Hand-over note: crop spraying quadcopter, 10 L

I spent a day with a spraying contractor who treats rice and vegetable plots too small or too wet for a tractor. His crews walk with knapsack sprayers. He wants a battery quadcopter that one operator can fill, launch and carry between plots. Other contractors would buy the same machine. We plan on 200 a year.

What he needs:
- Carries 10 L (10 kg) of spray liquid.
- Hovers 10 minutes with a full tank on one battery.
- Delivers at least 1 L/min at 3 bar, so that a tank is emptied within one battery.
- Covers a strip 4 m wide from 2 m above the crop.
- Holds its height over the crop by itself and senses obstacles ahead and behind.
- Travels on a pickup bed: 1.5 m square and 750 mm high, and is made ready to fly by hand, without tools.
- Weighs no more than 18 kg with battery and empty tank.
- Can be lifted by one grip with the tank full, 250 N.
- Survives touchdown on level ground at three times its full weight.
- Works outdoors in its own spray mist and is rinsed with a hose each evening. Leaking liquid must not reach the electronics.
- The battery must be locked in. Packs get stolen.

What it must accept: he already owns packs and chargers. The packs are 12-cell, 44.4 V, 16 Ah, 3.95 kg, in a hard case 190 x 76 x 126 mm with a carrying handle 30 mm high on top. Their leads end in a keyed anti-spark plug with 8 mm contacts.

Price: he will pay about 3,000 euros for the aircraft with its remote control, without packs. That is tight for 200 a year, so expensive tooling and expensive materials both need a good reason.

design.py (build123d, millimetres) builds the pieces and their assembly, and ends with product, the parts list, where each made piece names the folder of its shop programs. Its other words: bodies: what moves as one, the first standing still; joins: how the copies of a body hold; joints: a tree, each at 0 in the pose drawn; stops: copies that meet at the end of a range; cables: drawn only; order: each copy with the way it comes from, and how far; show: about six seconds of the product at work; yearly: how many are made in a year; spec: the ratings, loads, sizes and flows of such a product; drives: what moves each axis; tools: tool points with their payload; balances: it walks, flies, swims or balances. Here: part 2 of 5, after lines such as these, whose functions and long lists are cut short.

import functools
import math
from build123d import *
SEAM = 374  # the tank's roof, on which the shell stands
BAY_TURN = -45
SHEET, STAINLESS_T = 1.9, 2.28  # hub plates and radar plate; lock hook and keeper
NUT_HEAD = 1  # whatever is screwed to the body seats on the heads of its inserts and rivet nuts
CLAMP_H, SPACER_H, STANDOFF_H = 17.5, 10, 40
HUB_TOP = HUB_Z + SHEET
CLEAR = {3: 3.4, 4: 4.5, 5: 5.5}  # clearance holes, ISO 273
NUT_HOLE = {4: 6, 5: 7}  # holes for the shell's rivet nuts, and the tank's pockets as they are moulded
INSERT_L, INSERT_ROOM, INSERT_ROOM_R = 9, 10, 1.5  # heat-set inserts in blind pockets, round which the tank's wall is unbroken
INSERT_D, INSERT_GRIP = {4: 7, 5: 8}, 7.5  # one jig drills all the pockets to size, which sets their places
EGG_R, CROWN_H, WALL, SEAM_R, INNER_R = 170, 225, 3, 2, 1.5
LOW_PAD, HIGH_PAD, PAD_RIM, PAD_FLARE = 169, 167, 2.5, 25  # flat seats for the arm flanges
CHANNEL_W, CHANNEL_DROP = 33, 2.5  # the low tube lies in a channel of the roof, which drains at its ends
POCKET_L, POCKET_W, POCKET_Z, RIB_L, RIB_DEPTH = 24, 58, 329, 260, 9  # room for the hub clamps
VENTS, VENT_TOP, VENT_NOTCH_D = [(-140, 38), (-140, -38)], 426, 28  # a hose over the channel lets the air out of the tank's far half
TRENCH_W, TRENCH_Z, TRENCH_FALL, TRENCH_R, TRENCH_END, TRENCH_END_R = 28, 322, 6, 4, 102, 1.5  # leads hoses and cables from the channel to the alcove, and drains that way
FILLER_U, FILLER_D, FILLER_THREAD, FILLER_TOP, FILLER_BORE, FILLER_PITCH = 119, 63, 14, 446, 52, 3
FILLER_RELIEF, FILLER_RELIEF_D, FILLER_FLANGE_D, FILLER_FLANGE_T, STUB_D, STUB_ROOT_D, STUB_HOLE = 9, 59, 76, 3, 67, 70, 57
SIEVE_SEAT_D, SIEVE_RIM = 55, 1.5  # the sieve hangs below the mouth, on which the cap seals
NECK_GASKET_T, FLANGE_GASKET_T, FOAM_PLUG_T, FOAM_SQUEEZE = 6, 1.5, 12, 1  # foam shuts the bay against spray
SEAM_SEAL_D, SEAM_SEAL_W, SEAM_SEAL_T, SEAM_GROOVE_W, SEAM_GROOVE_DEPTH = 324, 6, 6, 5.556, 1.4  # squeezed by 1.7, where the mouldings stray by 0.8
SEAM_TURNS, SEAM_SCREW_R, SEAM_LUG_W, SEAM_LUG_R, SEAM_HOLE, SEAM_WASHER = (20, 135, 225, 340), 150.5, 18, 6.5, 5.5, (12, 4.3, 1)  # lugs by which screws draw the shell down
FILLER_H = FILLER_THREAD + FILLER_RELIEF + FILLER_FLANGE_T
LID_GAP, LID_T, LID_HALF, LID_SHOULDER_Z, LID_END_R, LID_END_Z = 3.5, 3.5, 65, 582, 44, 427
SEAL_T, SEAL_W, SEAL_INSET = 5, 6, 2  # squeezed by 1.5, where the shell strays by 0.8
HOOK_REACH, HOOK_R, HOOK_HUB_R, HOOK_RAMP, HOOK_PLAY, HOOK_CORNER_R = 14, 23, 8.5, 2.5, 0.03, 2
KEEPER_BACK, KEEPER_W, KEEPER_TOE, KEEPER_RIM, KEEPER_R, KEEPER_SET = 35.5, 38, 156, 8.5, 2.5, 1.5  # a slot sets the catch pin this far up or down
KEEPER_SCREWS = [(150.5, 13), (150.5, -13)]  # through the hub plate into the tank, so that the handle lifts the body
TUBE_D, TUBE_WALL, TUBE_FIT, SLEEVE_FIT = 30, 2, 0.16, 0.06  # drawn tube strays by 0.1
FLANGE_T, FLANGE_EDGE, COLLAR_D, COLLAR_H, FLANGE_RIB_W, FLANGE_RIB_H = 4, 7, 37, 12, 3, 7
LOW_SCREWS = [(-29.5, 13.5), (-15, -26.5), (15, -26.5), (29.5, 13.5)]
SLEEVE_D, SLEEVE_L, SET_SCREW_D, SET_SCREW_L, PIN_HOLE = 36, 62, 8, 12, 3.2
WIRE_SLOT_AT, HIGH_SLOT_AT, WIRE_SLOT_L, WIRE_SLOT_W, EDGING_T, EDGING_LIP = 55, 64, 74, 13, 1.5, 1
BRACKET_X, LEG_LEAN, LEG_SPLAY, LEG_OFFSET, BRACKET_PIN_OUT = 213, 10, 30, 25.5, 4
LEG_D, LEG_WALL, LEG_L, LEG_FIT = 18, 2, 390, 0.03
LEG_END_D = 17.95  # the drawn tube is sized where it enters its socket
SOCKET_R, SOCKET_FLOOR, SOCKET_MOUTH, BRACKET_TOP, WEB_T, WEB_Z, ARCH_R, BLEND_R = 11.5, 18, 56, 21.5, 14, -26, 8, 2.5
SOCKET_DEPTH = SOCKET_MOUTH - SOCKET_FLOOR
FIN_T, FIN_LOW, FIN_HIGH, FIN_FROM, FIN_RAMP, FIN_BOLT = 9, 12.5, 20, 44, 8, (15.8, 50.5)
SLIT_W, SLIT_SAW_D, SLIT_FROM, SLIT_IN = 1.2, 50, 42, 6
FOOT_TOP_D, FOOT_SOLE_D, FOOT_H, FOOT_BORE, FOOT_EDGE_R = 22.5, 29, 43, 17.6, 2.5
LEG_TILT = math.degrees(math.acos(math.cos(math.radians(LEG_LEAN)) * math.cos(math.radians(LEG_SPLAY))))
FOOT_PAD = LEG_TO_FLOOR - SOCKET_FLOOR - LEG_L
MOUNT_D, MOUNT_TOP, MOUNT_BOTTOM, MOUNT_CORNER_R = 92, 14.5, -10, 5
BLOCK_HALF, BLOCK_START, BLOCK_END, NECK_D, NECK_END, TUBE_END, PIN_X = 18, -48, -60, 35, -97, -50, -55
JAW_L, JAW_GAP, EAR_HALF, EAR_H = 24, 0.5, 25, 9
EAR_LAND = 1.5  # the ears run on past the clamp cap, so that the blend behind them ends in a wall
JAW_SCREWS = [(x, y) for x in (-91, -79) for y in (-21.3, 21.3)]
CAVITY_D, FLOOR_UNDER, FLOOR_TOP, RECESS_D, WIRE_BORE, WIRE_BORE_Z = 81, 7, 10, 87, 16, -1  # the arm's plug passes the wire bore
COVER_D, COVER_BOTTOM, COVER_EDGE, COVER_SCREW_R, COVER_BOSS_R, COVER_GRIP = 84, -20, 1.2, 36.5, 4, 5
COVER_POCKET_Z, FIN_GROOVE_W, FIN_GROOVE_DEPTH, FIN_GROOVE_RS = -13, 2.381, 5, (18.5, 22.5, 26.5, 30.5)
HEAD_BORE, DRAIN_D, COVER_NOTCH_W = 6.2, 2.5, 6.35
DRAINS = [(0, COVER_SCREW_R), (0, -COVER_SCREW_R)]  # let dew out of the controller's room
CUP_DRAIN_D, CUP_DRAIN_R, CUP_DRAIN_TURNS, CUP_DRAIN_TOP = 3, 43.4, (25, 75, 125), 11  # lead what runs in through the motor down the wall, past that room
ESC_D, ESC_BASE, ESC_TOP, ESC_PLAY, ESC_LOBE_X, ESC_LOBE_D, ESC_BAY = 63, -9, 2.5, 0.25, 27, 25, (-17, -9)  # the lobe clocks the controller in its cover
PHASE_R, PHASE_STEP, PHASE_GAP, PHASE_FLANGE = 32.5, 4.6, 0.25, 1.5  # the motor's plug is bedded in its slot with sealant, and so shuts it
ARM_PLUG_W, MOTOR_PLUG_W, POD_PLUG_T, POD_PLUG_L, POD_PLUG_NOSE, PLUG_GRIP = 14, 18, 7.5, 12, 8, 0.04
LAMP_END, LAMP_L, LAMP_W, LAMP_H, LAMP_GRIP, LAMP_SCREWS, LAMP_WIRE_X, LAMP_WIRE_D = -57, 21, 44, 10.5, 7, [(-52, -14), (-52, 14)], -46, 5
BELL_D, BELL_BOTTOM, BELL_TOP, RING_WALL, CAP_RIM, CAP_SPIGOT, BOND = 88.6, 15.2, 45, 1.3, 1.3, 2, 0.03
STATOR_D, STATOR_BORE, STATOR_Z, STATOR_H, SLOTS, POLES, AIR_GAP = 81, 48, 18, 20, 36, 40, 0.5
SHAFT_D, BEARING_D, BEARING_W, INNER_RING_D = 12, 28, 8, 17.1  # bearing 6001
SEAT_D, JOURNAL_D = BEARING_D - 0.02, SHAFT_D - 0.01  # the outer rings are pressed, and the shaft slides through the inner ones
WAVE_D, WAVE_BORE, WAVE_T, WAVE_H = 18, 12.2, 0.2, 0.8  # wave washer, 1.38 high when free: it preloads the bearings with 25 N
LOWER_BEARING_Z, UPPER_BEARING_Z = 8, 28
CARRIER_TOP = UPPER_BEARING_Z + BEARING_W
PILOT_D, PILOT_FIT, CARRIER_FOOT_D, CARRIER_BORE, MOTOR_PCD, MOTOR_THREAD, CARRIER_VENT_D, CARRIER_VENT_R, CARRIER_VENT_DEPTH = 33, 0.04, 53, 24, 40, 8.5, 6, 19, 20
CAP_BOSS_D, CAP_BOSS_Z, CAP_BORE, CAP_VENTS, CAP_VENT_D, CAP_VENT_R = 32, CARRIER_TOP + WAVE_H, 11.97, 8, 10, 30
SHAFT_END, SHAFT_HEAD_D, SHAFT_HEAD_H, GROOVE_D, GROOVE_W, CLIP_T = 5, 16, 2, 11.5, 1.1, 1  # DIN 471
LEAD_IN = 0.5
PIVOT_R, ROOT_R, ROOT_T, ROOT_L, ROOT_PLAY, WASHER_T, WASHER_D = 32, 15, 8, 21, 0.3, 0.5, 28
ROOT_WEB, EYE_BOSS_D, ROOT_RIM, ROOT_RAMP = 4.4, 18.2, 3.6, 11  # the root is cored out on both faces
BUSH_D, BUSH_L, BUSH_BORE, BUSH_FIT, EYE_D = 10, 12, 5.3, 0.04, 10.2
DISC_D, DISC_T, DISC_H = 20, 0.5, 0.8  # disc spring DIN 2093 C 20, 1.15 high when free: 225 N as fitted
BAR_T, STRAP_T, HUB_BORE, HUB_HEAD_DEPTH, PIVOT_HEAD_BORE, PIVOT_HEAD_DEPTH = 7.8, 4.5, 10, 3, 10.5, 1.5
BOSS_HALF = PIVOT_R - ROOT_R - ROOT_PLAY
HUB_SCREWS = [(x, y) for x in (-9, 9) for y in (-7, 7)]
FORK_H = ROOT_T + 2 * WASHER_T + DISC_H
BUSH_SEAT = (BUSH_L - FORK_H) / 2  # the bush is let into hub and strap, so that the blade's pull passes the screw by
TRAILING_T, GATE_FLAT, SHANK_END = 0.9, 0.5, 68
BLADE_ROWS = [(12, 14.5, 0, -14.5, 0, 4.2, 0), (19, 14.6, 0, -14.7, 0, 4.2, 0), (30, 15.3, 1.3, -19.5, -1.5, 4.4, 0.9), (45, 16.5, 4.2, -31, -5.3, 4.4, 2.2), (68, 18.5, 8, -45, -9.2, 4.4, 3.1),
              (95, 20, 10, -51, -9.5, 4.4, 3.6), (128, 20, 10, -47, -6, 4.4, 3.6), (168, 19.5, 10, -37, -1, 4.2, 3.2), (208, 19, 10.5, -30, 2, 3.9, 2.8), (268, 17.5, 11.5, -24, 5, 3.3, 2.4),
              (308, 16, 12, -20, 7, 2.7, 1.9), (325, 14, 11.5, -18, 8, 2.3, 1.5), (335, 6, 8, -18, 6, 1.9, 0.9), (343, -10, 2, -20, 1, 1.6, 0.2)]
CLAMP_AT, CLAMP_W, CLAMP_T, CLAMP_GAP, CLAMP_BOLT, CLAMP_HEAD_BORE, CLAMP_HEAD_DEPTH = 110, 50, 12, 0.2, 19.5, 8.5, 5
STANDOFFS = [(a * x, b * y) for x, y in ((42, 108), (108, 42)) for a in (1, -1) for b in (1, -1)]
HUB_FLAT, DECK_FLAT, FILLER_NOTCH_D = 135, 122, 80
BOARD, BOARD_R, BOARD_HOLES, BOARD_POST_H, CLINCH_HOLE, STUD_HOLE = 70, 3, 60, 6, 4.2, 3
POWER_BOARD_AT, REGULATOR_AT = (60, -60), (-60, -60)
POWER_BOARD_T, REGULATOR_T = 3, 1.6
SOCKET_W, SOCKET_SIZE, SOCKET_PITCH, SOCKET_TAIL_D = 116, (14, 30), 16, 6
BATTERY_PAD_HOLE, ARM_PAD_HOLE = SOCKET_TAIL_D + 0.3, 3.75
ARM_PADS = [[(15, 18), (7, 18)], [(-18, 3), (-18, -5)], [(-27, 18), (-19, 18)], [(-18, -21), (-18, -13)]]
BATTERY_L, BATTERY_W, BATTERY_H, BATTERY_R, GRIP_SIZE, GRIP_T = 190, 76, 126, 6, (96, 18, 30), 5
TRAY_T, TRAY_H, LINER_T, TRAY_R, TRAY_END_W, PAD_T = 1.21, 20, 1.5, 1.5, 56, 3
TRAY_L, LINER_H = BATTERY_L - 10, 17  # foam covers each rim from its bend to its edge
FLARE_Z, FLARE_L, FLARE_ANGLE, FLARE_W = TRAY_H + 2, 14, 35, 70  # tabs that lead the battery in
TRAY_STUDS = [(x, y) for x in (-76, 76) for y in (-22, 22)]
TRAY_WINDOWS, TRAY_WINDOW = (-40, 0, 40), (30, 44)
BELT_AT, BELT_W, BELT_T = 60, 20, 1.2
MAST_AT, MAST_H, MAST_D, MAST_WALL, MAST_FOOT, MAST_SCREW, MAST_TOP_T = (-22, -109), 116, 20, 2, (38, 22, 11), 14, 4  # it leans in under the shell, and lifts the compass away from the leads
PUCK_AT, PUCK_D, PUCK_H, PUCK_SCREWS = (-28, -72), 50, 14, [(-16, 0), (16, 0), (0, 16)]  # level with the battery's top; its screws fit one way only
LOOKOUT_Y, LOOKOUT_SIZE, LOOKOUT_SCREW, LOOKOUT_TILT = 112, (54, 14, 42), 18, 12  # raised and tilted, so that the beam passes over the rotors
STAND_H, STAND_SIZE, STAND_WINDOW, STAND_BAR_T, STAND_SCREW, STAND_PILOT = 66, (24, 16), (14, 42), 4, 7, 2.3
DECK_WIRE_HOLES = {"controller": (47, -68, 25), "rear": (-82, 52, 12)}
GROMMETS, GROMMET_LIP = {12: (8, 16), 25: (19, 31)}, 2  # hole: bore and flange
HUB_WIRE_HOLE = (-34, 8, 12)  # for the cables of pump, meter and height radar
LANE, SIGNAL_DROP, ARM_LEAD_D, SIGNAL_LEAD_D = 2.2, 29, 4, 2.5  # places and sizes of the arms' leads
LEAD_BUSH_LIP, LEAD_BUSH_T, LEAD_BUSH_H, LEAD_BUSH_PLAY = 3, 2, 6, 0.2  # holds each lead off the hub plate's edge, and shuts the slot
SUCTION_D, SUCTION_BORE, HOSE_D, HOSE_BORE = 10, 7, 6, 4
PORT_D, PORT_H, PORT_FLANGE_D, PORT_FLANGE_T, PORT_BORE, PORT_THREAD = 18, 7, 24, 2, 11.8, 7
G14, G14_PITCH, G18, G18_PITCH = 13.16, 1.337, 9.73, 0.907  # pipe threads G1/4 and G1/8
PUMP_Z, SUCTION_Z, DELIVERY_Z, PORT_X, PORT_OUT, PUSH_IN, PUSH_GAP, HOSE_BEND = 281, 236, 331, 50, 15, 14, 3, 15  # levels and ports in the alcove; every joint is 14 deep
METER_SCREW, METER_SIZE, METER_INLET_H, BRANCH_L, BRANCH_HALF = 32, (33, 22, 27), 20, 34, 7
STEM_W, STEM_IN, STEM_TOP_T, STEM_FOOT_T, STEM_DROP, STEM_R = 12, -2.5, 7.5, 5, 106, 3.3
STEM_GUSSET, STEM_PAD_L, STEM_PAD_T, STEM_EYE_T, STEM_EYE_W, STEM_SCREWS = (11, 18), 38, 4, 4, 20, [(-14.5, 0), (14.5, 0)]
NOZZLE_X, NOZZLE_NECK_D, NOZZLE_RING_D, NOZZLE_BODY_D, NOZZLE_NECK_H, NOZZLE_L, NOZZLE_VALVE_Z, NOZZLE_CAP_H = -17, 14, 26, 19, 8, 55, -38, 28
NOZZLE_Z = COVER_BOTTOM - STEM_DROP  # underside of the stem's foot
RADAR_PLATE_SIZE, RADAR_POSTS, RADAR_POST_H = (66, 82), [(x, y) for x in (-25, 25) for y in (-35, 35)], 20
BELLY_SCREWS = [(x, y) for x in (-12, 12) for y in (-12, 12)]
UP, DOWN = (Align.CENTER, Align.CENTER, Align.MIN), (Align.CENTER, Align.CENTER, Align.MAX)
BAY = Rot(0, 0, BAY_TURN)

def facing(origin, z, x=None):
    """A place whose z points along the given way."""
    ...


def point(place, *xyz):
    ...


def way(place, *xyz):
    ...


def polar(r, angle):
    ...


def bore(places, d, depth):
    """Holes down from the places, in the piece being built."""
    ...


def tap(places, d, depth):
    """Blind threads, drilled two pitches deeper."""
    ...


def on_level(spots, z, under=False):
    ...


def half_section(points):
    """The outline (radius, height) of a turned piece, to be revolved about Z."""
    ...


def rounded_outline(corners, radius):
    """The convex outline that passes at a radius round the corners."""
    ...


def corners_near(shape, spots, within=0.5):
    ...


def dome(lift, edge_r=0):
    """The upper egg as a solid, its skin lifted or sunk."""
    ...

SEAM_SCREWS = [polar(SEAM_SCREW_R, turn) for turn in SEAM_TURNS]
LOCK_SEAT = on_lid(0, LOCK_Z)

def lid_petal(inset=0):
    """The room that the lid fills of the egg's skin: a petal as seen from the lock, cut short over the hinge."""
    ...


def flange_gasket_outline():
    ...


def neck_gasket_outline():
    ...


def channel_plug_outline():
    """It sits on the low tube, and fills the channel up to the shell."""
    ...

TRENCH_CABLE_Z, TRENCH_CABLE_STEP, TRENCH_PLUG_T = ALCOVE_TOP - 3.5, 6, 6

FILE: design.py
def trench_plug_outline():
    """It shuts the window against spray; a gap under it drains the trench."""
    foot = DELIVERY_Z - HOSE_D
    with BuildSketch() as outline:
        with Locations((0, foot)):
            RectangleRounded(TRENCH_W + 2 * FOAM_SQUEEZE, SEAM - RIB_DEPTH - foot, TRENCH_R, align=(Align.CENTER, Align.MIN))
        holes([(s * BRANCH_HALF, DELIVERY_Z) for s in (1, -1)], 0.95 * HOSE_D)
        with Locations((0, SEAM)), GridLocations(TRENCH_CABLE_STEP, 1, 3, 1):  # slits for the cables
            SlotCenterToCenter(2 * (SEAM - TRENCH_CABLE_Z), 2.5, rotation=90, mode=Mode.SUBTRACT)
    return outline.sketch


def foam(outline, thick):
    with BuildPart() as piece:
        extrude(outline, thick, dir=(0, 0, 1))
    return piece.part


def make_flange_gasket():
    return foam(flange_gasket_outline(), FLANGE_GASKET_T)


def make_neck_gasket():
    return foam(neck_gasket_outline(), NECK_GASKET_T)


def make_channel_plug():
    return foam(channel_plug_outline(), FOAM_PLUG_T)


def make_trench_plug():
    return foam(trench_plug_outline(), TRENCH_PLUG_T)


SLEEVE_PIN = facing((0, -SLEEVE_D / 2, BRACKET_X + BRACKET_PIN_OUT - LOW_PAD - NUT_HEAD), (0, -1, 0))  # for the leg bracket's set screw


def sleeve_section():
    inner, outer = (TUBE_D + TUBE_FIT) / 2, (SLEEVE_D - SLEEVE_FIT) / 2
    return [(inner + LEAD_IN, 0), (outer, 0), (outer, SLEEVE_L - LEAD_IN), (outer - LEAD_IN, SLEEVE_L), (inner, SLEEVE_L), (inner, LEAD_IN)]


def make_sleeve_flange():
    with BuildPart() as flange:
        extrude(rounded_outline(LOW_SCREWS, FLANGE_EDGE), FLANGE_T, dir=(0, 0, 1))
        bore([Pos(0, 0, FLANGE_T)], TUBE_D + 3, FLANGE_T)
        revolve(half_section(sleeve_section()), Axis.Z)
        bore(on_level(LOW_SCREWS, FLANGE_T), CLEAR[4], FLANGE_T)
        bore([SLEEVE_PIN], SET_SCREW_D + 0.1, SLEEVE_D / 2)
    return flange.part


# The bracket lies in its XY plane, y up. A socket's frame has x outward and z down the leg.
SOCKETS = [facing((s * polar(LEG_OFFSET, LEG_SPLAY)[0], polar(LEG_OFFSET, LEG_SPLAY)[1], 0), (s * polar(1, LEG_SPLAY)[1], -polar(1, LEG_SPLAY)[0], 0),
                  (s * polar(1, LEG_SPLAY)[0], polar(1, LEG_SPLAY)[1], 0)) for s in (1, -1)]
BRACKET_BORE = Rot(LEG_LEAN, 0, 0)  # the arm's axis and the upright, in the bracket
BRACKET_PIN = BRACKET_BORE * facing((0, WEB_Z - 3, BRACKET_PIN_OUT), (0, -1, 0))


def socket_spot(out, down, side=0):
    return tuple(point(SOCKETS[side], out, 0, down))[:2]


def bracket_outline():
    c, s = polar(1, LEG_SPLAY)
    level = lambda out, y: socket_spot(out, ((LEG_OFFSET + out) * s - y) / c)
    right = [level(-SOCKET_R, WEB_Z), socket_spot(-SOCKET_R, SOCKET_MOUTH), socket_spot(FIN_HIGH, SOCKET_MOUTH), socket_spot(FIN_HIGH, FIN_FROM),
             socket_spot(FIN_LOW, FIN_FROM - FIN_RAMP), level(FIN_LOW, BRACKET_TOP)]
    with BuildSketch() as outline:
        with BuildLine():
            Polyline(*right, *[(-x, y) for x, y in right[::-1]], close=True)
        make_face()
        for k, radius in ((0, ARCH_R), (2, 2), (3, 4), (4, ARCH_R), (5, 4)):
            fillet(corners_near(outline, [right[k], (-right[k][0], right[k][1])]), radius)
    return outline.sketch


def socket_section():
    """Across a leg socket: the round, the web inside it and the clamp fin outside."""
    with BuildSketch() as section:
        Circle(SOCKET_R)
        Rectangle(SOCKET_R + 3, WEB_T, align=(Align.MAX, Align.CENTER))
        Rectangle(FIN_HIGH + 1, FIN_T, align=(Align.MIN, Align.CENTER))
        fillet([v for v in section.vertices() if abs(math.hypot(v.X, v.Y) - SOCKET_R) < 0.01 and abs(v.Y) > 1], BLEND_R)
    return section.sketch


def make_leg_bracket():
    with BuildPart() as bracket:
        for socket in SOCKETS:
            extrude(socket * Pos(0, 0, -30) * socket_section(), SOCKET_MOUTH + 35, dir=way(socket, 0, 0, 1))
        with BuildSketch():
            Polygon(socket_spot(0, -30), socket_spot(0, -30, 1), socket_spot(0, SOCKET_MOUTH, 1), socket_spot(0, SOCKET_MOUTH), align=None)
        extrude(amount=WEB_T / 2, both=True)
        extrude(bracket_outline(), SOCKET_R + 1, both=True, mode=Mode.INTERSECT)
        bore([BRACKET_BORE * Pos(0, 0, 25)], SLEEVE_D, 50)
        bore([BRACKET_PIN], SET_SCREW_D, 15)
        bore([socket * Pos(0, 0, SOCKET_MOUTH) for socket in SOCKETS], LEG_D + LEG_FIT, SOCKET_DEPTH)
        bore(on_level([socket_spot(*FIN_BOLT, side) for side in (0, 1)], FIN_T), CLEAR[4], 2 * FIN_T)
        for side in (0, 1):
            with BuildSketch():
                SlotArc(Edge.make_line(*[socket_spot(SLIT_IN + SLIT_SAW_D / 2, down, side) for down in (SLIT_FROM, SOCKET_MOUTH + 10)]), SLIT_SAW_D)
            extrude(amount=SLIT_W / 2, both=True, mode=Mode.SUBTRACT)
    return bracket.part


def make_leg():
    with BuildPart() as leg:
        Cylinder(LEG_END_D / 2, SOCKET_DEPTH, align=UP)
        with Locations((0, 0, SOCKET_DEPTH)):
            Cylinder(LEG_D / 2, LEG_L - SOCKET_DEPTH, align=UP)
        bore([Pos(0, 0, LEG_L)], LEG_D - 2 * LEG_WALL, LEG_L)
    return leg.part


SOLE = Plane(origin=(0, 0, 0), z_dir=(polar(1, LEG_TILT)[1], 0, polar(1, LEG_TILT)[0]))


def make_foot():
    """z runs up the leg; the sole is cut to lie on the floor."""
    flare = (FOOT_SOLE_D - FOOT_TOP_D) / 2 / FOOT_H
    with BuildPart() as foot:
        revolve(half_section([(0, -15), (FOOT_SOLE_D / 2 + 15 * flare, -15), (FOOT_TOP_D / 2, FOOT_H - 1), (FOOT_TOP_D / 2 - 1, FOOT_H), (0, FOOT_H)]), Axis.Z)
        split(bisect_by=SOLE, keep=Keep.TOP)
        fillet(foot.faces().filter_by(GeomType.PLANE).sort_by(Axis.Z)[0].edges(), FOOT_EDGE_R)
        bore([Pos(0, 0, FOOT_H)], FOOT_BORE, FOOT_H - FOOT_PAD)
    return foot.part


# ======== Motor pod ========

COVER_SPOTS = [polar(COVER_SCREW_R, a) for a in range(45, 360, 90)]
MOTOR_SPOTS = [polar(MOTOR_PCD / 2, a) for a in range(45, 360, 90)]
CARRIER_VENTS = [polar(CARRIER_VENT_R, a) for a in range(0, 360, 90)]
CUP_DRAINS = [polar(CUP_DRAIN_R, s * turn) for turn in CUP_DRAIN_TURNS for s in (1, -1)]
PHASE_SPOTS = [(PHASE_R, k * PHASE_STEP) for k in (-1, 0, 1)]
CAP_VENT_SPOTS = [polar(CAP_VENT_R, (k + 0.5) * 360 / CAP_VENTS) for k in range(CAP_VENTS)]
COVER_THREAD, LAMP_THREAD = 8, 6


def mount_outline():
    with BuildSketch() as outline:
        Circle(MOUNT_D / 2)
        Rectangle(-NECK_END, 2 * BLOCK_HALF, align=(Align.MAX, Align.CENTER))
        with Locations((NECK_END, 0)):
            Rectangle(JAW_L + EAR_LAND, 2 * EAR_HALF, align=(Align.MIN, Align.CENTER))
        fillet([v for v in outline.vertices() if abs(abs(v.Y) - BLOCK_HALF) < 0.01], MOUNT_CORNER_R)
    return outline.sketch


def neck_section():
    """Across the neck: a round with an ear at each side."""
    with BuildSketch() as section:
        Circle(NECK_D / 2)
        Rectangle(2 * EAR_HALF, 2 * EAR_H)
        fillet([v for v in section.vertices() if abs(v.Y) > 1 and abs(v.X) < EAR_HALF - 1], MOUNT_CORNER_R)
    return section.sketch


def cavity_outline():
    """The controller's room, with a boss for each cover screw."""
    with BuildSketch() as outline:
        Circle(CAVITY_D / 2)
        with PolarLocations(COVER_SCREW_R + 3, 4, 45):
            Circle(COVER_BOSS_R + 3, mode=Mode.SUBTRACT)
        fillet([v for v in outline.vertices() if math.hypot(v.X, v.Y) > CAVITY_D / 2 - 0.01 and abs(v.Y) > 1], MOUNT_CORNER_R)
    return outline.sketch


def phase_slot():
    with BuildSketch() as slot, Locations((PHASE_R, 0)):
        SlotOverall(MOTOR_PLUG_W + 2 * PHASE_GAP, POD_PLUG_T + 2 * PHASE_GAP, rotation=90)
    return slot.sketch


def controller_outline(play):
    with BuildSketch() as outline:
        Circle(ESC_D / 2 + play)
        with Locations((ESC_LOBE_X, 0)):
            Circle(ESC_LOBE_D / 2 + play)
    return outline.sketch


def make_motor_mount():
    with BuildPart() as mount:
        extrude(Pos(0, 0, -BLOCK_HALF) * mount_outline(), 2 * BLOCK_HALF, dir=(0, 0, 1))
        with Locations((BLOCK_START, 0, MOUNT_TOP)):
            Box(2 * MOUNT_D, 2 * MOUNT_D, BLOCK_HALF, align=(Align.MIN, Align.CENTER, Align.MIN), mode=Mode.SUBTRACT)
        with BuildSketch(Plane.XY.offset(MOUNT_BOTTOM)):  # the ring is thinner than the neck
            Circle(MOUNT_D)
            with Locations((-MOUNT_D / 3, 0)):
                Rectangle(MOUNT_D, 2 * EAR_HALF, align=(Align.MAX, Align.CENTER), mode=Mode.SUBTRACT)
            with Locations((BLOCK_END, 0)):
                Rectangle(-BLOCK_END, MOUNT_D, align=(Align.MIN, Align.CENTER))
                Rectangle(-BLOCK_END, 2 * BLOCK_HALF, align=(Align.MIN, Align.CENTER), mode=Mode.SUBTRACT)
            Circle(COVER_D / 2 + 0.5)
        extrude(amount=-BLOCK_HALF, mode=Mode.SUBTRACT)
        with BuildSketch(Plane.YZ.offset(BLOCK_END)):
            Circle(MOUNT_D / 2)
            add(neck_section(), mode=Mode.SUBTRACT)
        extrude(amount=NECK_END, mode=Mode.SUBTRACT)
        with Locations((NECK_END + JAW_L, 0, JAW_GAP)):  # the clamp cap takes this place
            Box(JAW_L + 1, MOUNT_D, NECK_D, align=(Align.MAX, Align.CENTER, Align.MAX), mode=Mode.SUBTRACT)
        extrude(Pos(0, 0, MOUNT_BOTTOM) * cavity_outline(), FLOOR_UNDER - MOUNT_BOTTOM, dir=(0, 0, 1), mode=Mode.SUBTRACT)
        bore([Pos(0, 0, MOUNT_TOP)], RECESS_D, MOUNT_TOP - FLOOR_TOP)
        end = facing((NECK_END, 0, 0), (-1, 0, 0))
        bore([end], TUBE_D + TUBE_FIT, TUBE_END - NECK_END)
        bore([Pos(0, 0, WIRE_BORE_Z) * end], WIRE_BORE, -NECK_END - CAVITY_D / 2 + 3)
        extrude(phase_slot(), FLOOR_TOP, dir=(0, 0, 1), mode=Mode.SUBTRACT)
        for spots, d in (([(0, 0)], PILOT_D), (MOTOR_SPOTS, CLEAR[4])):
            bore(on_level(spots, FLOOR_TOP), d, FLOOR_TOP - FLOOR_UNDER)
        bore(on_level(JAW_SCREWS, EAR_H + 1), CLEAR[3], EAR_H + 1)
        bore(on_level([(PIN_X, 0)], BLOCK_HALF), 3, 5)
        drain = turned([(0, MOUNT_BOTTOM), (CUP_DRAIN_D / 2, MOUNT_BOTTOM), (CUP_DRAIN_D / 2, CUP_DRAIN_TOP), (0, CUP_DRAIN_TOP + 0.3 * CUP_DRAIN_D)])
        add([Pos(*spot) * drain for spot in CUP_DRAINS], mode=Mode.SUBTRACT)
        tap(on_level(COVER_SPOTS, MOUNT_BOTTOM, under=True), 3, COVER_THREAD)
        tap(on_level(LAMP_SCREWS, -BLOCK_HALF, under=True), 3, LAMP_THREAD)
        bore(on_level([(LAMP_WIRE_X, 0)], -BLOCK_HALF, under=True), LAMP_WIRE_D, BLOCK_HALF)
    return mount.part


CAP_L = JAW_L - 0.5


def clamp_cap_outline():
    with BuildSketch() as outline:
        add(neck_section())
        with Locations((0, -JAW_GAP)):
            Rectangle(3 * EAR_HALF, NECK_D, align=(Align.CENTER, Align.MIN), mode=Mode.SUBTRACT)
        Circle(TUBE_D / 2, mode=Mode.SUBTRACT)
    return outline.sketch


CLAMP_CAP_HOLES = [facing((y, -EAR_H, x - NECK_END), (0, -1, 0)) for x, y in JAW_SCREWS]


def make_clamp_cap():
    with BuildPart() as cap:
        extrude(clamp_cap_outline(), CAP_L, dir=(0, 0, 1))
        bore([p * Pos(0, 0, 1) for p in CLAMP_CAP_HOLES], CLEAR[3], EAR_H + 1)
    return cap.part


def cover_section():
    r = COVER_D / 2
    return [(0, COVER_BOTTOM), (r - COVER_EDGE, COVER_BOTTOM), (r, COVER_BOTTOM + COVER_EDGE), (r, MOUNT_BOTTOM), (0, MOUNT_BOTTOM)]


def make_controller_cover():
    with BuildPart() as cover:
        revolve(half_section(cover_section()), Axis.Z)
        extrude(Pos(0, 0, COVER_POCKET_Z) * controller_outline(ESC_PLAY), MOUNT_BOTTOM - COVER_POCKET_Z, dir=(0, 0, 1), mode=Mode.SUBTRACT)
        with BuildSketch(Plane.XY.offset(COVER_BOTTOM)):  # cooling fins
            for r in FIN_GROOVE_RS[::-1]:
                Circle(r + FIN_GROOVE_W / 2)
                Circle(r - FIN_GROOVE_W / 2, mode=Mode.SUBTRACT)
        extrude(amount=FIN_GROOVE_DEPTH, mode=Mode.SUBTRACT)
        bore(on_level(COVER_SPOTS, COVER_BOTTOM, under=True), CLEAR[3], MOUNT_BOTTOM - COVER_BOTTOM)
        with BuildSketch(Plane.XY.offset(COVER_BOTTOM)), PolarLocations(COVER_SCREW_R + 5, 4, 45):  # notches for the screws' heads
            SlotCenterToCenter(10, COVER_NOTCH_W)
        extrude(amount=MOUNT_BOTTOM - COVER_BOTTOM - COVER_GRIP, mode=Mode.SUBTRACT)
        bore(on_level(DRAINS, COVER_BOTTOM, under=True), DRAIN_D, MOUNT_BOTTOM - COVER_BOTTOM)
        bore(on_level(STEM_SCREWS, COVER_BOTTOM, under=True), 3, COVER_POCKET_Z - COVER_BOTTOM)
    return cover.part


PILOT_Z = FLOOR_UNDER + 0.2


def carrier_outside():
    pilot, seat = (PILOT_D - PILOT_FIT) / 2, STATOR_BORE / 2 - BOND
    return [(pilot - LEAD_IN, PILOT_Z), (pilot, PILOT_Z + LEAD_IN), (pilot, FLOOR_TOP), (CARRIER_FOOT_D / 2, FLOOR_TOP), (CARRIER_FOOT_D / 2, STATOR_Z), (seat, STATOR_Z), (seat, CARRIER_TOP - LEAD_IN), (seat - LEAD_IN, CARRIER_TOP)]


def carrier_inside():
    seat, through = SEAT_D / 2, CARRIER_BORE / 2
    return [(seat + LEAD_IN, CARRIER_TOP), (seat, CARRIER_TOP - LEAD_IN), (seat, UPPER_BEARING_Z), (through, UPPER_BEARING_Z), (through, LOWER_BEARING_Z + BEARING_W),
            (seat, LOWER_BEARING_Z + BEARING_W), (seat, PILOT_Z + LEAD_IN), (seat + LEAD_IN, PILOT_Z)]


def make_stator_carrier():
    with BuildPart() as carrier:
        revolve(half_section(carrier_outside() + carrier_inside()), Axis.Z)
        tap(on_level(MOTOR_SPOTS, FLOOR_TOP, under=True), 4, MOTOR_THREAD)
        bore(on_level(CARRIER_VENTS, CARRIER_TOP), CARRIER_VENT_D, CARRIER_VENT_DEPTH)
    return carrier.part


RING_TOP, RING_BORE_R = BELL_TOP - CAP_RIM, BELL_D / 2 - RING_WALL


def make_rotor_ring():
    with BuildPart() as ring:
        revolve(half_section([(RING_BORE_R, BELL_BOTTOM), (BELL_D / 2, BELL_BOTTOM), (BELL_D / 2, RING_TOP), (RING_BORE_R, RING_TOP)]), Axis.Z)
    return ring.part


def rotor_cap_section():
    spigot, under = RING_BORE_R - BOND, RING_TOP - CAP_SPIGOT
    return [(CAP_BORE / 2, CAP_BOSS_Z), (CAP_BOSS_D / 2, CAP_BOSS_Z), (CAP_BOSS_D / 2, under),
            (spigot - LEAD_IN, under), (spigot, under + LEAD_IN), (spigot, RING_TOP), (BELL_D / 2, RING_TOP), (BELL_D / 2, BELL_TOP - LEAD_IN), (BELL_D / 2 - LEAD_IN, BELL_TOP), (CAP_BORE / 2, BELL_TOP)]


def make_rotor_cap():
    with BuildPart() as cap:
        revolve(half_section(rotor_cap_section()), Axis.Z)
        bore(on_level(CAP_VENT_SPOTS, BELL_TOP), CAP_VENT_D, CAP_RIM + CAP_SPIGOT)
        bore(on_level(HUB_SCREWS, BELL_TOP), 3, BELL_TOP - CAP_BOSS_Z)
    return cap.part


CLIP_GROOVE_TOP = LOWER_BEARING_Z - CLIP_T + GROOVE_W


def make_motor_shaft():
    r, head, top = JOURNAL_D / 2, SHAFT_HEAD_D / 2, BELL_TOP + SHAFT_HEAD_H
    with BuildPart() as shaft:
        revolve(half_section([(0, SHAFT_END), (r - LEAD_IN, SHAFT_END), (r, SHAFT_END + LEAD_IN), (r, BELL_TOP), (head, BELL_TOP), (head, top - LEAD_IN), (head - LEAD_IN, top), (0, top)]), Axis.Z)
        with BuildSketch(Plane.XY.offset(CLIP_GROOVE_TOP)):
            Circle(r + 1)
            Circle(GROOVE_D / 2, mode=Mode.SUBTRACT)
        extrude(amount=-GROOVE_W, mode=Mode.SUBTRACT)
    return shaft.part


# ======== Propeller ========

PIVOTS = [(PIVOT_R, 0), (-PIVOT_R, 0)]
HUB_PILOT_D, HUB_PILOT_H = SHAFT_HEAD_D + 0.05, SHAFT_HEAD_H + 0.4


def hub_outline():
    with BuildSketch() as outline:
        SlotCenterToCenter(2 * PIVOT_R, 2 * ROOT_R)
    return outline.sketch


def make_hub_bar():
    with BuildPart() as bar:
        extrude(hub_outline(), BAR_T)
        Box(2 * BOSS_HALF, 2 * ROOT_R, BAR_T + FORK_H, align=UP)
        bore(on_level([(0, 0)], 0, under=True), HUB_PILOT_D, HUB_PILOT_H)
        bore(on_level(PIVOTS, BAR_T), BUSH_D + BUSH_FIT, BUSH_SEAT)
        for spots, d in (([(0, 0)], HUB_BORE), (HUB_SCREWS, CLEAR[3]), (PIVOTS, 5)):
            bore(on_level(spots, BAR_T + FORK_H), d, BAR_T + FORK_H)
    return bar.part


def make_hub_strap():
    with BuildPart() as strap:
        extrude(hub_outline(), STRAP_T)
        for spots, d, depth in (([(0, 0)], HUB_BORE, STRAP_T), (HUB_SCREWS, CLEAR[3], STRAP_T), (HUB_SCREWS, HEAD_BORE, HUB_HEAD_DEPTH), (PIVOTS, CLEAR[5], STRAP_T), (PIVOTS, PIVOT_HEAD_BORE, PIVOT_HEAD_DEPTH)):
            bore(on_level(spots, STRAP_T), d, depth)
        bore(on_level(PIVOTS, 0, under=True), BUSH_D + BUSH_FIT, BUSH_SEAT)
    return strap.part


def mean_line(row, s):
    """The point of a section's cambered middle line at a share of its chord."""
    span, y0, z0, y1, z1, _, camber = row
    return Vector(span, y0 + (y1 - y0) * s, z0 + (z1 - z0) * s + 4 * camber * s * (1 - s))


def aerofoil(row):
    """A section with a round nose and a blunt trailing edge; toward the root it fills out to a slab."""
    span, thick = row[0], row[5]
    slab = (1 + math.cos(math.pi * min(1, max(0, (span - ROOT_L) / (SHANK_END - ROOT_L))))) / 2
    shape = [(0.02, 0.36, 0.48), (0.08, 0.68, 0.8), (0.18, 0.92, 0.96), (0.32, 1, 1), (0.5, 0.9, 1), (0.75, 0.54, 0.96), (1, 0, 0.7)]
    halves = [(s, (slab * thick * full + (1 - slab) * ((thick - TRAILING_T) * slim + TRAILING_T * min(1, 4 * math.sqrt(s)))) / 2) for s, slim, full in shape]
    back, face = ([mean_line(row, s) + Vector(0, 0, side * half) for s, half in halves] for side in (1, -1))
    skin = Edge.make_spline([*back[::-1], mean_line(row, 0), *face], parameters=[k / 14 for k in range(15)])
    return Wire([skin, Edge.make_line(face[-1], back[-1])])


@functools.cache
def blade_stations():
    """The rows with others between them, so that the loft doesn't bulge."""
    curves = [Edge.make_spline([Vector(row[0], row[i], 0) for row in BLADE_ROWS], parameters=[row[0] for row in BLADE_ROWS]) for i in range(1, 7)]
    spans = [a[0] + (b[0] - a[0]) * k / n for a, b in zip(BLADE_ROWS, BLADE_ROWS[1:]) for n in [math.ceil((b[0] - a[0]) / (6 if a[0] < SHANK_END else 16))] for k in range(n)] + [BLADE_ROWS[-1][0]]
    return [(s, *[c.geom_adaptor().Value(s).Y() for c in curves]) for s in spans]


@functools.cache
def make_ccw_blade():
    """Origin at the pivot, span along x, leading edge toward +y."""
    with BuildPart() as half:
        with BuildSketch():
            Circle(ROOT_R)
            Rectangle(ROOT_L, 2 * ROOT_R, align=(Align.MIN, Align.CENTER))
            with Locations((GATE_FLAT - ROOT_R, 0)):  # the gate's vestige stays inside the round
                Rectangle(1, ROOT_R, align=(Align.MAX, Align.CENTER), mode=Mode.SUBTRACT)
        extrude(amount=ROOT_T / 2, taper=1)
        with BuildSketch(Plane.XY.offset(ROOT_WEB / 2)):
            Circle(ROOT_R - ROOT_RIM)
            Rectangle(ROOT_L, 2 * (ROOT_R - ROOT_RIM), align=(Align.MIN, Align.CENTER))
            Circle(EYE_BOSS_D / 2, mode=Mode.SUBTRACT)
        extrude(amount=ROOT_T, mode=Mode.SUBTRACT)
        with BuildSketch(Plane.XZ):  # the rims run out into the shank
            Polygon((ROOT_L - ROOT_RAMP, ROOT_T / 2), (ROOT_L, ROOT_WEB / 2), (ROOT_L, ROOT_T / 2), align=None)
        extrude(amount=ROOT_R, both=True, mode=Mode.SUBTRACT)
    with BuildPart() as blade:
        add(Solid.make_loft([aerofoil(row) for row in blade_stations()]))
        add([half.part, half.part.mirror(Plane.XY)])
        bore([Pos(0, 0, ROOT_T)], EYE_D, 2 * ROOT_T)
    return blade.part


def make_cw_blade():
    with BuildPart() as blade:
        add(mirror(make_ccw_blade(), Plane.XZ, mode=Mode.PRIVATE))
    return blade.part


# ======== Hub ========

def hub_clamp_outline():
    with BuildSketch() as outline:
        with Locations((0, CLAMP_GAP)):
            Rectangle(CLAMP_W, CLAMP_H - CLAMP_GAP, align=(Align.CENTER, Align.MIN))
        Circle(TUBE_D / 2, mode=Mode.SUBTRACT)
    return outline.sketch


HUB_CLAMP_HOLES = [facing((s * CLAMP_BOLT, CLAMP_H, CLAMP_T / 2), (0, 1, 0)) for s in (1, -1)]

def make_hub_clamp():
    with BuildPart() as clamp:
        extrude(hub_clamp_outline(), CLAMP_T, dir=(0, 0, 1))
        bore(HUB_CLAMP_HOLES, CLEAR[4], CLAMP_H)
        bore(HUB_CLAMP_HOLES, CLAMP_HEAD_BORE, CLAMP_HEAD_DEPTH)
    return clamp.part


def from_bay(spots):
    return [tuple(point(BAY, x, y, 0))[:2] for x, y in spots]


def board_spots(middle):
    return [(middle[0] + a * BOARD_HOLES / 2, middle[1] + b * BOARD_HOLES / 2) for a in (1, -1) for b in (1, -1)]


def holes(spots, d):
    """Round holes in the sketch being built."""
    with Locations(*spots):
        Circle(d / 2, mode=Mode.SUBTRACT)


LOW_BOLTS = [(a * CLAMP_AT, b * CLAMP_BOLT) for a in (1, -1) for b in (1, -1)]
HIGH_BOLTS = [(y, x) for x, y in LOW_BOLTS]
BOARD_SPOTS = board_spots(POWER_BOARD_AT) + board_spots(REGULATOR_AT)
# Where the leads of the right and the left arm drop through the hub plate, with their diameters
LOW_LEADS = [((POWER_BOARD_AT[0] + x, lane), ARM_LEAD_D) for pads in ARM_PADS[::2] for (x, _), lane in zip(pads, (LANE, -LANE))] + [((WIRE_SLOT_AT + s * SIGNAL_DROP, 0), SIGNAL_LEAD_D) for s in (1, -1)]
BATTERY_PADS = [(x - POWER_BOARD_AT[0], y - POWER_BOARD_AT[1]) for x, y in from_bay([(SOCKET_W, s * SOCKET_PITCH / 2) for s in (1, -1)])]


def hub_plate_outline():
    # Hub plate and deck are of aluminium sheet
    with BuildSketch() as outline:
        RegularPolygon(HUB_FLAT, 8, major_radius=False, rotation=22.5)
        for turn, width in ((BAY_TURN, KEEPER_W), *[(turn, SEAM_LUG_W) for turn in SEAM_TURNS]):  # tongues under the keeper and the shell's lugs
            Rectangle(KEEPER_TOE, width + 2, rotation=turn, align=(Align.MIN, Align.CENTER))
        holes(from_bay([(0, FILLER_U)]), FILLER_NOTCH_D)
        holes(VENTS, VENT_NOTCH_D)
        fillet(outline.vertices().filter_by(lambda v: math.hypot(v.X, v.Y) > HUB_FLAT - 1), 3)
        with Locations((WIRE_SLOT_AT, 0)):
            SlotOverall(WIRE_SLOT_L, WIRE_SLOT_W, mode=Mode.SUBTRACT)
        holes([POWER_BOARD_AT, REGULATOR_AT, (REGULATOR_AT[0], -REGULATOR_AT[1])], 56)  # over channel and trench, where hoses lie, the plate is whole
        holes([(45, 45)], 26)
        holes([(0, y) for y in (-72, -40)], 28)
        holes([HUB_WIRE_HOLE[:2]], HUB_WIRE_HOLE[2])
        holes(STANDOFFS + SEAM_SCREWS + LOW_BOLTS + HIGH_BOLTS + from_bay(KEEPER_SCREWS), CLEAR[4])
        holes(BOARD_SPOTS, CLINCH_HOLE)
    return outline.sketch


def make_hub_plate():
    with BuildPart() as plate:
        extrude(hub_plate_outline(), SHEET, dir=(0, 0, 1))
    return plate.part


def make_lead_bush():
    """z = 0 on the hub plate. Each hole is flared at both ends."""
    with BuildPart() as bush:
        for grow, height in ((LEAD_BUSH_LIP, LEAD_BUSH_T), (-LEAD_BUSH_PLAY, -LEAD_BUSH_H)):
            with BuildSketch(), Locations((WIRE_SLOT_AT, 0)):
                SlotOverall(WIRE_SLOT_L + 2 * grow, WIRE_SLOT_W + 2 * grow)
            extrude(amount=height)
        for spot, d in LOW_LEADS:
            bore(on_level([spot], LEAD_BUSH_T), d + 2 * LEAD_BUSH_PLAY, LEAD_BUSH_T + LEAD_BUSH_H)
        chamfer([edge for face in bush.faces().filter_by(Plane.XY) if abs(face.center().Z) > 1 for hole in face.inner_wires() for edge in hole.edges()], LEAD_IN)
    return bush.part


MAST_SCREWS = [(MAST_AT[0] + s * MAST_SCREW, MAST_AT[1]) for s in (1, -1)]
LOOKOUT_SCREWS, STAND_SCREWS = ([(s * x, 0) for s in (1, -1)] for x in (LOOKOUT_SCREW, STAND_SCREW))
LOOKOUT_SEAT = Pos(0, 0, STAND_H) * Rot(LOOKOUT_TILT, 0, 0)
STAND_SPOTS = [(x, s * LOOKOUT_Y) for s in (1, -1) for x, _ in STAND_SCREWS]
BELT_U = BATTERY_W / 2 + LINER_T + TRAY_T + BELT_T / 2


def deck_outline():
    with BuildSketch() as outline:
        RegularPolygon(DECK_FLAT, 8, major_radius=False, rotation=22.5)
        holes(from_bay([(0, FILLER_U)]), FILLER_NOTCH_D)
        with Locations(BAY * Pos(SOCKET_W + 4, 0)):  # the deck lifts off past the battery socket
            RectangleRounded(SOCKET_SIZE[0] + 12, SOCKET_SIZE[1] + 4, 3, mode=Mode.SUBTRACT)
        fillet(outline.vertices().filter_by(lambda v: DECK_FLAT - 1 < math.hypot(v.X, v.Y)), 3)
        with Locations(BAY):
            with Locations(*[(x, 0) for x in TRAY_WINDOWS]):
                RectangleRounded(*TRAY_WINDOW, 6, mode=Mode.SUBTRACT)
            with Locations(*[(a * BELT_AT, b * BELT_U) for a in (1, -1) for b in (1, -1)]):
                SlotOverall(BELT_W + 5, 3.5, mode=Mode.SUBTRACT)
            holes([(62, 72)], 36)
            for x, y, d in DECK_WIRE_HOLES.values():
                holes([(x, y)], d)
            holes(TRAY_STUDS + MAST_SCREWS, CLEAR[3])
        holes(STANDOFFS, CLEAR[4])
        holes(STAND_SPOTS, CLEAR[3])
    return outline.sketch


def make_deck_plate():
    with BuildPart() as plate:
        extrude(deck_outline(), SHEET, dir=(0, 0, 1))
    return plate.part


def bent_section(corners, thick, radius):
    """The edge view of bent sheet, from its middle line."""
    with BuildSketch() as section:
        with BuildLine():
            FilletPolyline(*corners, radius=radius + thick / 2)
        trace(line_width=thick)
    return section.sketch


TRAY_HALF, TRAY_END = BATTERY_W / 2 + LINER_T + TRAY_T / 2, BATTERY_L / 2 + LINER_T + TRAY_T / 2


def tray_openings():
    with BuildSketch() as openings:
        with Locations(*[(x, 0) for x in TRAY_WINDOWS]):
            RectangleRounded(*TRAY_WINDOW, 6)
        with Locations(*TRAY_STUDS):
            Circle(STUD_HOLE / 2)
    return openings.sketch


def make_battery_tray():
    with BuildPart() as tray:
        up, out = polar(FLARE_L, FLARE_ANGLE)
        for plane, half, width, flared in ((Plane.YZ, TRAY_HALF, TRAY_L, False), (Plane.YZ, TRAY_HALF, FLARE_W, True), (Plane.XZ, TRAY_END, TRAY_END_W, True)):
            side = [(half, TRAY_T / 2), *([(half, FLARE_Z), (half + out, FLARE_Z + up)] if flared else [(half, TRAY_H)])]
            extrude(plane * bent_section([(-x, z) for x, z in side[::-1]] + side, TRAY_T, TRAY_R), width / 2, both=True)
        extrude(tray_openings(), TRAY_T, dir=(0, 0, 1), mode=Mode.SUBTRACT)
    return tray.part


def pad_outline():
    with BuildSketch() as outline:
        RectangleRounded(TRAY_L, BATTERY_W - 4, 5)
    return outline.sketch


def make_battery_pad():
    with BuildPart() as pad:
        extrude(pad_outline(), PAD_T, dir=(0, 0, 1))
    return pad.part


CATCH_SEAT = LOCK_SEAT * Pos(0, -HOOK_REACH, -KEEPER_BACK)  # on the keeper's upright, which leans as the lock does


def keeper_line():
    """The keeper's middle line (w, z over the hub plate): toe, corner and top."""
    top, up = point(CATCH_SEAT, 0, KEEPER_RIM, -STAINLESS_T / 2) - Vector(0, 0, HUB_TOP), way(CATCH_SEAT, 0, 1, 0)
    corner = top - up * ((top.Z - STAINLESS_T / 2) / up.Z)
    return [(KEEPER_TOE, STAINLESS_T / 2), (corner.X, corner.Z), (top.X, top.Z)]


def make_lock_keeper():
    """In the bay frame, its foot on z = 0."""
    with BuildPart() as keeper:
        extrude(Plane.XZ * bent_section(keeper_line(), STAINLESS_T, KEEPER_R), KEEPER_W / 2, both=True)
        bore(on_level(KEEPER_SCREWS, STAINLESS_T), CLEAR[4], STAINLESS_T)
        with BuildSketch(Plane(Pos(0, 0, -HUB_TOP) * CATCH_SEAT)):
            SlotCenterToCenter(2 * KEEPER_SET, CLEAR[5], rotation=90)
        extrude(amount=-STAINLESS_T, mode=Mode.SUBTRACT)
    return keeper.part


def make_radar_stand():
    """y points the way that the radar looks."""
    with BuildPart() as stand:
        Box(*STAND_SIZE, STAND_H + STAND_BAR_T, align=UP)
        with BuildSketch(Plane.XZ), Locations((0, STAND_H / 2 + 2)):
            RectangleRounded(*STAND_WINDOW, 5)
        extrude(amount=STAND_SIZE[1], both=True, mode=Mode.SUBTRACT)
        split(bisect_by=Plane(LOOKOUT_SEAT), keep=Keep.BOTTOM)
        with BuildSketch(Plane(LOOKOUT_SEAT)):
            RectangleRounded(*LOOKOUT_SIZE[:2], 3)
            holes(LOOKOUT_SCREWS, CLEAR[3])
        extrude(amount=-STAND_BAR_T)
        bore(on_level(STAND_SCREWS, 0, under=True), STAND_PILOT, 10)
    return stand.part


def make_mast():
    """A leaning tube, in the bay frame, its foot on z = 0."""
    with BuildPart() as mast:
        with BuildSketch(), Locations(MAST_AT):
            SlotOverall(*MAST_FOOT[:2])
        extrude(amount=MAST_FOOT[2])
        extrude(Pos(*PUCK_AT, MAST_H) * rounded_outline([(0, -MAST_D / 2), *PUCK_SCREWS[1:], PUCK_SCREWS[0]], 5), MAST_TOP_T, dir=(0, 0, -1))
        for d, mode in ((MAST_D, Mode.ADD), (MAST_D - 2 * MAST_WALL, Mode.SUBTRACT)):
            for spot, z in ((MAST_AT, 0), (PUCK_AT, MAST_H)):
                with BuildSketch(Plane.XY.offset(z)), Locations(spot):
                    Circle(d / 2)
            loft(mode=mode)
        bore(on_level(MAST_SCREWS, 0, under=True), STAND_PILOT, 10)
        bore([Pos(*PUCK_AT) * p for p in on_level(PUCK_SCREWS, MAST_H)], CLEAR[3], MAST_TOP_T)
    return mast.part


def board(thick, leads=()):
    with BuildPart() as blank:
        with BuildSketch():
            RectangleRounded(BOARD, BOARD, BOARD_R)
            holes(board_spots((0, 0)), 3.2)
            for spots, d in leads:
                holes(spots, d)
        extrude(amount=thick)
    return blank.part


def make_power_board():
    return board(POWER_BOARD_T, [(BATTERY_PADS, BATTERY_PAD_HOLE), (sum(ARM_PADS, []), ARM_PAD_HOLE)])  # plated holes for the socket and the arm leads


def make_regulator_board():
    return board(REGULATOR_T)


# ======== Spray line and radar ========

def make_filler_neck():
    """z = 0 on its mouth; the spigot centres it on the tank for spin welding."""
    r, relief, flange, spigot = FILLER_D / 2, FILLER_RELIEF_D / 2, FILLER_FLANGE_D / 2, STUB_HOLE / 2
    shoulder = FILLER_FLANGE_T - FILLER_H
    with BuildPart() as neck:
        revolve(half_section([(FILLER_BORE / 2, -SIEVE_RIM), (SIEVE_SEAT_D / 2, -SIEVE_RIM), (SIEVE_SEAT_D / 2, 0), (relief, 0), (r, relief - r), (r, -FILLER_THREAD), (relief, -FILLER_THREAD), (relief, shoulder), (flange, shoulder),
                              (flange, -FILLER_H), (spigot, -FILLER_H), (spigot, -FILLER_H - WALL), (FILLER_BORE / 2, -FILLER_H - WALL)]), Axis.Z)
    return neck.part


def make_port_boss():
    """A G1/4 port, spin welded into the tank; z = 0 on the tank's skin, z outward."""
    r, flange, thread_r = PORT_D / 2, PORT_FLANGE_D / 2, G14 / 2
    with BuildPart() as boss:
        revolve(half_section([(thread_r, PORT_FLANGE_T), (flange, PORT_FLANGE_T), (flange, 0), (r, 0), (r, 1 - PORT_H), (r - 1, -PORT_H), (thread_r, -PORT_H)]), Axis.Z)
    return boss.part


STEM_EYE_D, STEM_PAD_Z, STEM_EYE_Z = NOZZLE_NECK_D + 0.4, COVER_BOTTOM - STEM_PAD_T, NOZZLE_Z + STEM_EYE_T


def stem_outline():
    """From the side: a pad under the cover, a gusset, a tapering leg, and the eye's shelf."""
    half, nose = STEM_PAD_L / 2, NOZZLE_X - STEM_EYE_W / 2 - 1
    gusset = [(STEM_IN + STEM_GUSSET[0], STEM_PAD_Z), (STEM_IN + STEM_TOP_T, STEM_PAD_Z - STEM_GUSSET[1])]
    inside = [(STEM_IN, STEM_EYE_Z), (STEM_IN, STEM_PAD_Z)]
    with BuildSketch() as outline:
        with BuildLine():
            Polyline((-half, COVER_BOTTOM), (half, COVER_BOTTOM), (half, STEM_PAD_Z), *gusset, (STEM_IN + STEM_FOOT_T, NOZZLE_Z), (nose, NOZZLE_Z), (nose, STEM_EYE_Z), *inside, (-half, STEM_PAD_Z), close=True)
        make_face()
        fillet(corners_near(outline, gusset + inside), STEM_R)
    return outline.sketch


def stem_eye_outline():
    """From below: the eye is wider than the leg."""
    with BuildSketch() as outline, Locations((NOZZLE_X, 0)):
        Circle(STEM_EYE_W / 2)
        Rectangle(STEM_PAD_L, STEM_EYE_W, align=(Align.MIN, Align.CENTER))
    return outline.sketch


def make_nozzle_stem():
    """In the pod's frame. With its nozzle it rings at 120 Hz; in hover the rotor shakes it at 36 to 46 Hz."""
    with BuildPart() as stem:
        extrude(Plane.XZ * stem_outline(), STEM_EYE_W / 2, both=True)
        extrude(Pos(0, 0, NOZZLE_Z) * stem_eye_outline(), STEM_DROP, dir=(0, 0, 1), mode=Mode.INTERSECT)
        with Locations(*[(0, s * (STEM_W + STEM_EYE_W) / 2, STEM_EYE_Z) for s in (1, -1)]):
            Box(2 * STEM_PAD_L, STEM_EYE_W, STEM_DROP, align=UP, mode=Mode.SUBTRACT)
        bore(on_level([(NOZZLE_X, 0)], STEM_EYE_Z), STEM_EYE_D, STEM_EYE_T)
        bore(on_level(STEM_SCREWS, COVER_BOTTOM), CLEAR[3], STEM_PAD_T)
    return stem.part


def radar_plate_outline():
    with BuildSketch() as outline:
        RectangleRounded(*RADAR_PLATE_SIZE, 6)
        holes(RADAR_POSTS, CLEAR[3])
        holes(BELLY_SCREWS, CLEAR[4])
    return outline.sketch


def make_radar_plate():
    with BuildPart() as plate:
        extrude(radar_plate_outline(), SHEET, dir=(0, 0, 1))
    return plate.part


# ======== Standard parts ========

def turned(points):
    with BuildPart() as part:
        revolve(half_section(points), Axis.Z)
    return part.part


def sleeve(outside, inside, length):
    return turned([(inside / 2, 0), (outside / 2, 0), (outside / 2, length), (inside / 2, length)])


def screw(d, length, button=False, one_way=False):
    """ISO 4762 socket cap or ISO 7380 button head, or a one-way slot in place of the socket; the head's seat is z = 0."""
    head, high, key = ({3: (5.7, 1.65, 2), 4: (7.6, 2.2, 2.5), 5: (9.5, 2.75, 3)} if button else {3: (5.5, 3, 2.5), 4: (7, 4, 3)})[d]
    with BuildPart() as part:
        with BuildSketch(Plane.XZ):
            with BuildLine():
                shank = Polyline((0.3 * head, high), (0, high), (0, -length), (0.38 * d, -length), (d / 2, 0.12 * d - length), (d / 2, 0), (head / 2, 0), (head / 2, (0.15 if button else 0.9) * high))
                if button:
                    RadiusArc(shank @ 1, shank @ 0, -0.6 * head)
                else:
                    Polyline(shank @ 1, (0.45 * head, high), shank @ 0)
            make_face()
        revolve(axis=Axis.Z)
        if one_way:  # a driver that is turned back climbs out on the ramps
            for s in (1, -1):
                with BuildSketch(Plane((0, 0, 0), (s, 0, 0), (0, -s, 0))):
                    Polygon((-0.4, high / 2), (0.4, high / 2), (0.4, 2 * high), (-head / 2, 2 * high), align=None)
                extrude(amount=head, dir=(0, s, 0), mode=Mode.SUBTRACT)
        else:
            with BuildSketch(Plane.XY.offset(high)):
                RegularPolygon(key / 2, 6, major_radius=False)
            extrude(amount=-0.55 * high, mode=Mode.SUBTRACT)
    return part.part


def hexagon(flats, height, hole, collar=0):
    with BuildPart() as part:
        with BuildSketch():
            RegularPolygon(flats / 2, 6, major_radius=False)
        extrude(amount=height)
        if collar:
            with Locations((0, 0, height)):
                Cone(0.47 * flats, 0.4 * flats, collar, align=UP)
        bore([Pos(0, 0, height + collar)], hole, height + collar)
    return part.part


def make_catch_screw():
    """ISO 4017 M5 x 10."""
    with BuildPart() as part:
        with BuildSketch():
            RegularPolygon(4, 6, major_radius=False)
        extrude(amount=3.5)
        revolve(half_section([(0, 0), (2.5, 0), (2.5, -9.4), (1.9, -10), (0, -10)]), Axis.Z)
    return part.part


def make_set_screw():
    r = SET_SCREW_D / 2
    with BuildPart() as part:
        revolve(half_section([(0, 0), (r, 0), (r, 0.6 - SET_SCREW_L), (r - 0.6, -SET_SCREW_L), (0, -SET_SCREW_L)]), Axis.Z)
        with BuildSketch():
            RegularPolygon(r / 2, 6, major_radius=False)
        extrude(amount=-4.7, mode=Mode.SUBTRACT)
    return part.part


RIVET_NUT_L = 13


def rivet_nut(d):
    """Closed-end rivet nut as set in the wall."""
    r = NUT_HOLE[d] / 2
    return turned([(d / 2, NUT_HEAD), (r + 1.3, NUT_HEAD), (r + 1.3, 0), (r, 0), (r, -WALL), (r + 0.9, -WALL - 0.4), (r + 0.9, -WALL - 1.4), (r, -WALL - 1.8), (r, -RIVET_NUT_L), (0, -RIVET_NUT_L), (0, 1 - RIVET_NUT_L), (d / 2, 1 - RIVET_NUT_L)])


def tank_insert(d):
    """Blind insert with a head and a pilot. Its knurl and grooves are not drawn"""
    r, pilot = INSERT_D[d] / 2, NUT_HOLE[d] / 2 - 0.3
    return turned([(d / 2, NUT_HEAD), (r + 1, NUT_HEAD), (r + 1, 0), (r, 0), (r, LEAD_IN - INSERT_GRIP), (pilot, -INSERT_GRIP - 0.3), (pilot, -INSERT_L), (0, -INSERT_L), (0, 1 - INSERT_L), (d / 2, 1 - INSERT_L)])


def make_tapping_screw():
    """Pan head 2.9 x 9.5."""
    return turned([(0, -9.5), (0.3, -9.5), (1.45, -7.2), (1.45, 0), (2.75, 0), (2.75, 1.4), (1.8, 2.4), (0, 2.4)])


def grommet(hole):
    """z = 0 on the upper face of its sheet."""
    inside, flange = (d / 2 for d in GROMMETS[hole])
    low = -SHEET - GROMMET_LIP
    return turned([(inside, GROMMET_LIP), (flange - 1, GROMMET_LIP), (flange, 0), (hole / 2, 0), (hole / 2, -SHEET), (flange, -SHEET), (flange - 1, low), (inside, low)])


def liner(length):
    with BuildPart() as strip:
        Box(length, LINER_T, LINER_H, align=DOWN)
    return strip.part


def slot_edging(length):
    """A U of rubber round a tube's slot; the tube lies along x, its slot toward +z."""
    with BuildPart() as edging:
        for lip, grow in ((EDGING_LIP, 2 * EDGING_T), (0, 0)):
            with BuildPart(mode=Mode.ADD if lip else Mode.SUBTRACT):
                with BuildSketch(Plane.YZ):
                    Circle(TUBE_D / 2 + lip)
                    Circle(TUBE_D / 2 - TUBE_WALL - lip, mode=Mode.SUBTRACT)
                extrude(amount=length, both=True)
                with BuildSketch():
                    SlotOverall(length - grow, WIRE_SLOT_W - grow)
                extrude(amount=TUBE_D, mode=Mode.SUBTRACT)
        with BuildSketch():
            SlotOverall(length + 2 * EDGING_T, WIRE_SLOT_W + 2 * EDGING_T)
        extrude(amount=TUBE_D, mode=Mode.INTERSECT)
    return edging.part


def make_lid_seal():
    """Foam tape round the lid's underside, as thick as it is sold: the shell squeezes it by 30%."""
    with BuildPart() as seal:
        add(dome(LID_GAP))
        add(dome(LID_GAP - SEAL_T), mode=Mode.SUBTRACT)
        add(lid_petal(SEAL_INSET), mode=Mode.INTERSECT)
        add(lid_petal(SEAL_INSET + SEAL_W), mode=Mode.SUBTRACT)
    return seal.part


def make_seam_seal():
    """Foam strip pressed into the shell's groove, from one notch to the other, as thick as it is sold."""
    with BuildPart() as seal:
        with BuildSketch(Plane.XY.offset(HUB_TOP + SEAM_GROOVE_DEPTH)):
            Circle((SEAM_SEAL_D + SEAM_SEAL_W) / 2)
            Circle((SEAM_SEAL_D - SEAM_SEAL_W) / 2, mode=Mode.SUBTRACT)
            with Locations((CHANNEL_W / 2, 0)):
                Rectangle(EGG_R, 2 * EGG_R, align=(Align.MIN, Align.CENTER), mode=Mode.INTERSECT)
        extrude(amount=-SEAM_SEAL_T)
    return seal.part


def make_standoff():
    with BuildPart() as post:
        with BuildSketch():
            RegularPolygon(3.5, 6, major_radius=False)
        extrude(amount=STANDOFF_H)
        Cylinder(2, 8, align=DOWN)
        bore([Pos(0, 0, STANDOFF_H)], 4, 10)
    return post.part


def make_disc_spring():
    """As fitted; its outer edge stands on z = 0."""
    return turned([(DISC_D / 2, 0), (DISC_D / 2, DISC_T), (EYE_D / 2, DISC_H), (EYE_D / 2, DISC_H - DISC_T)])


def make_wave_washer():
    """Three waves, as fitted."""
    wave = (WAVE_H - WAVE_T) / 2
    inner, outer = (Edge.make_spline([(*polar(d / 2, a), wave + polar(wave, 3 * a)[0]) for a in range(0, 360, 10)], periodic=True) for d in (WAVE_BORE, WAVE_D))
    with BuildPart() as washer:
        extrude(Face.make_surface_from_curves(inner, outer), WAVE_T, dir=(0, 0, 1))
    return washer.part
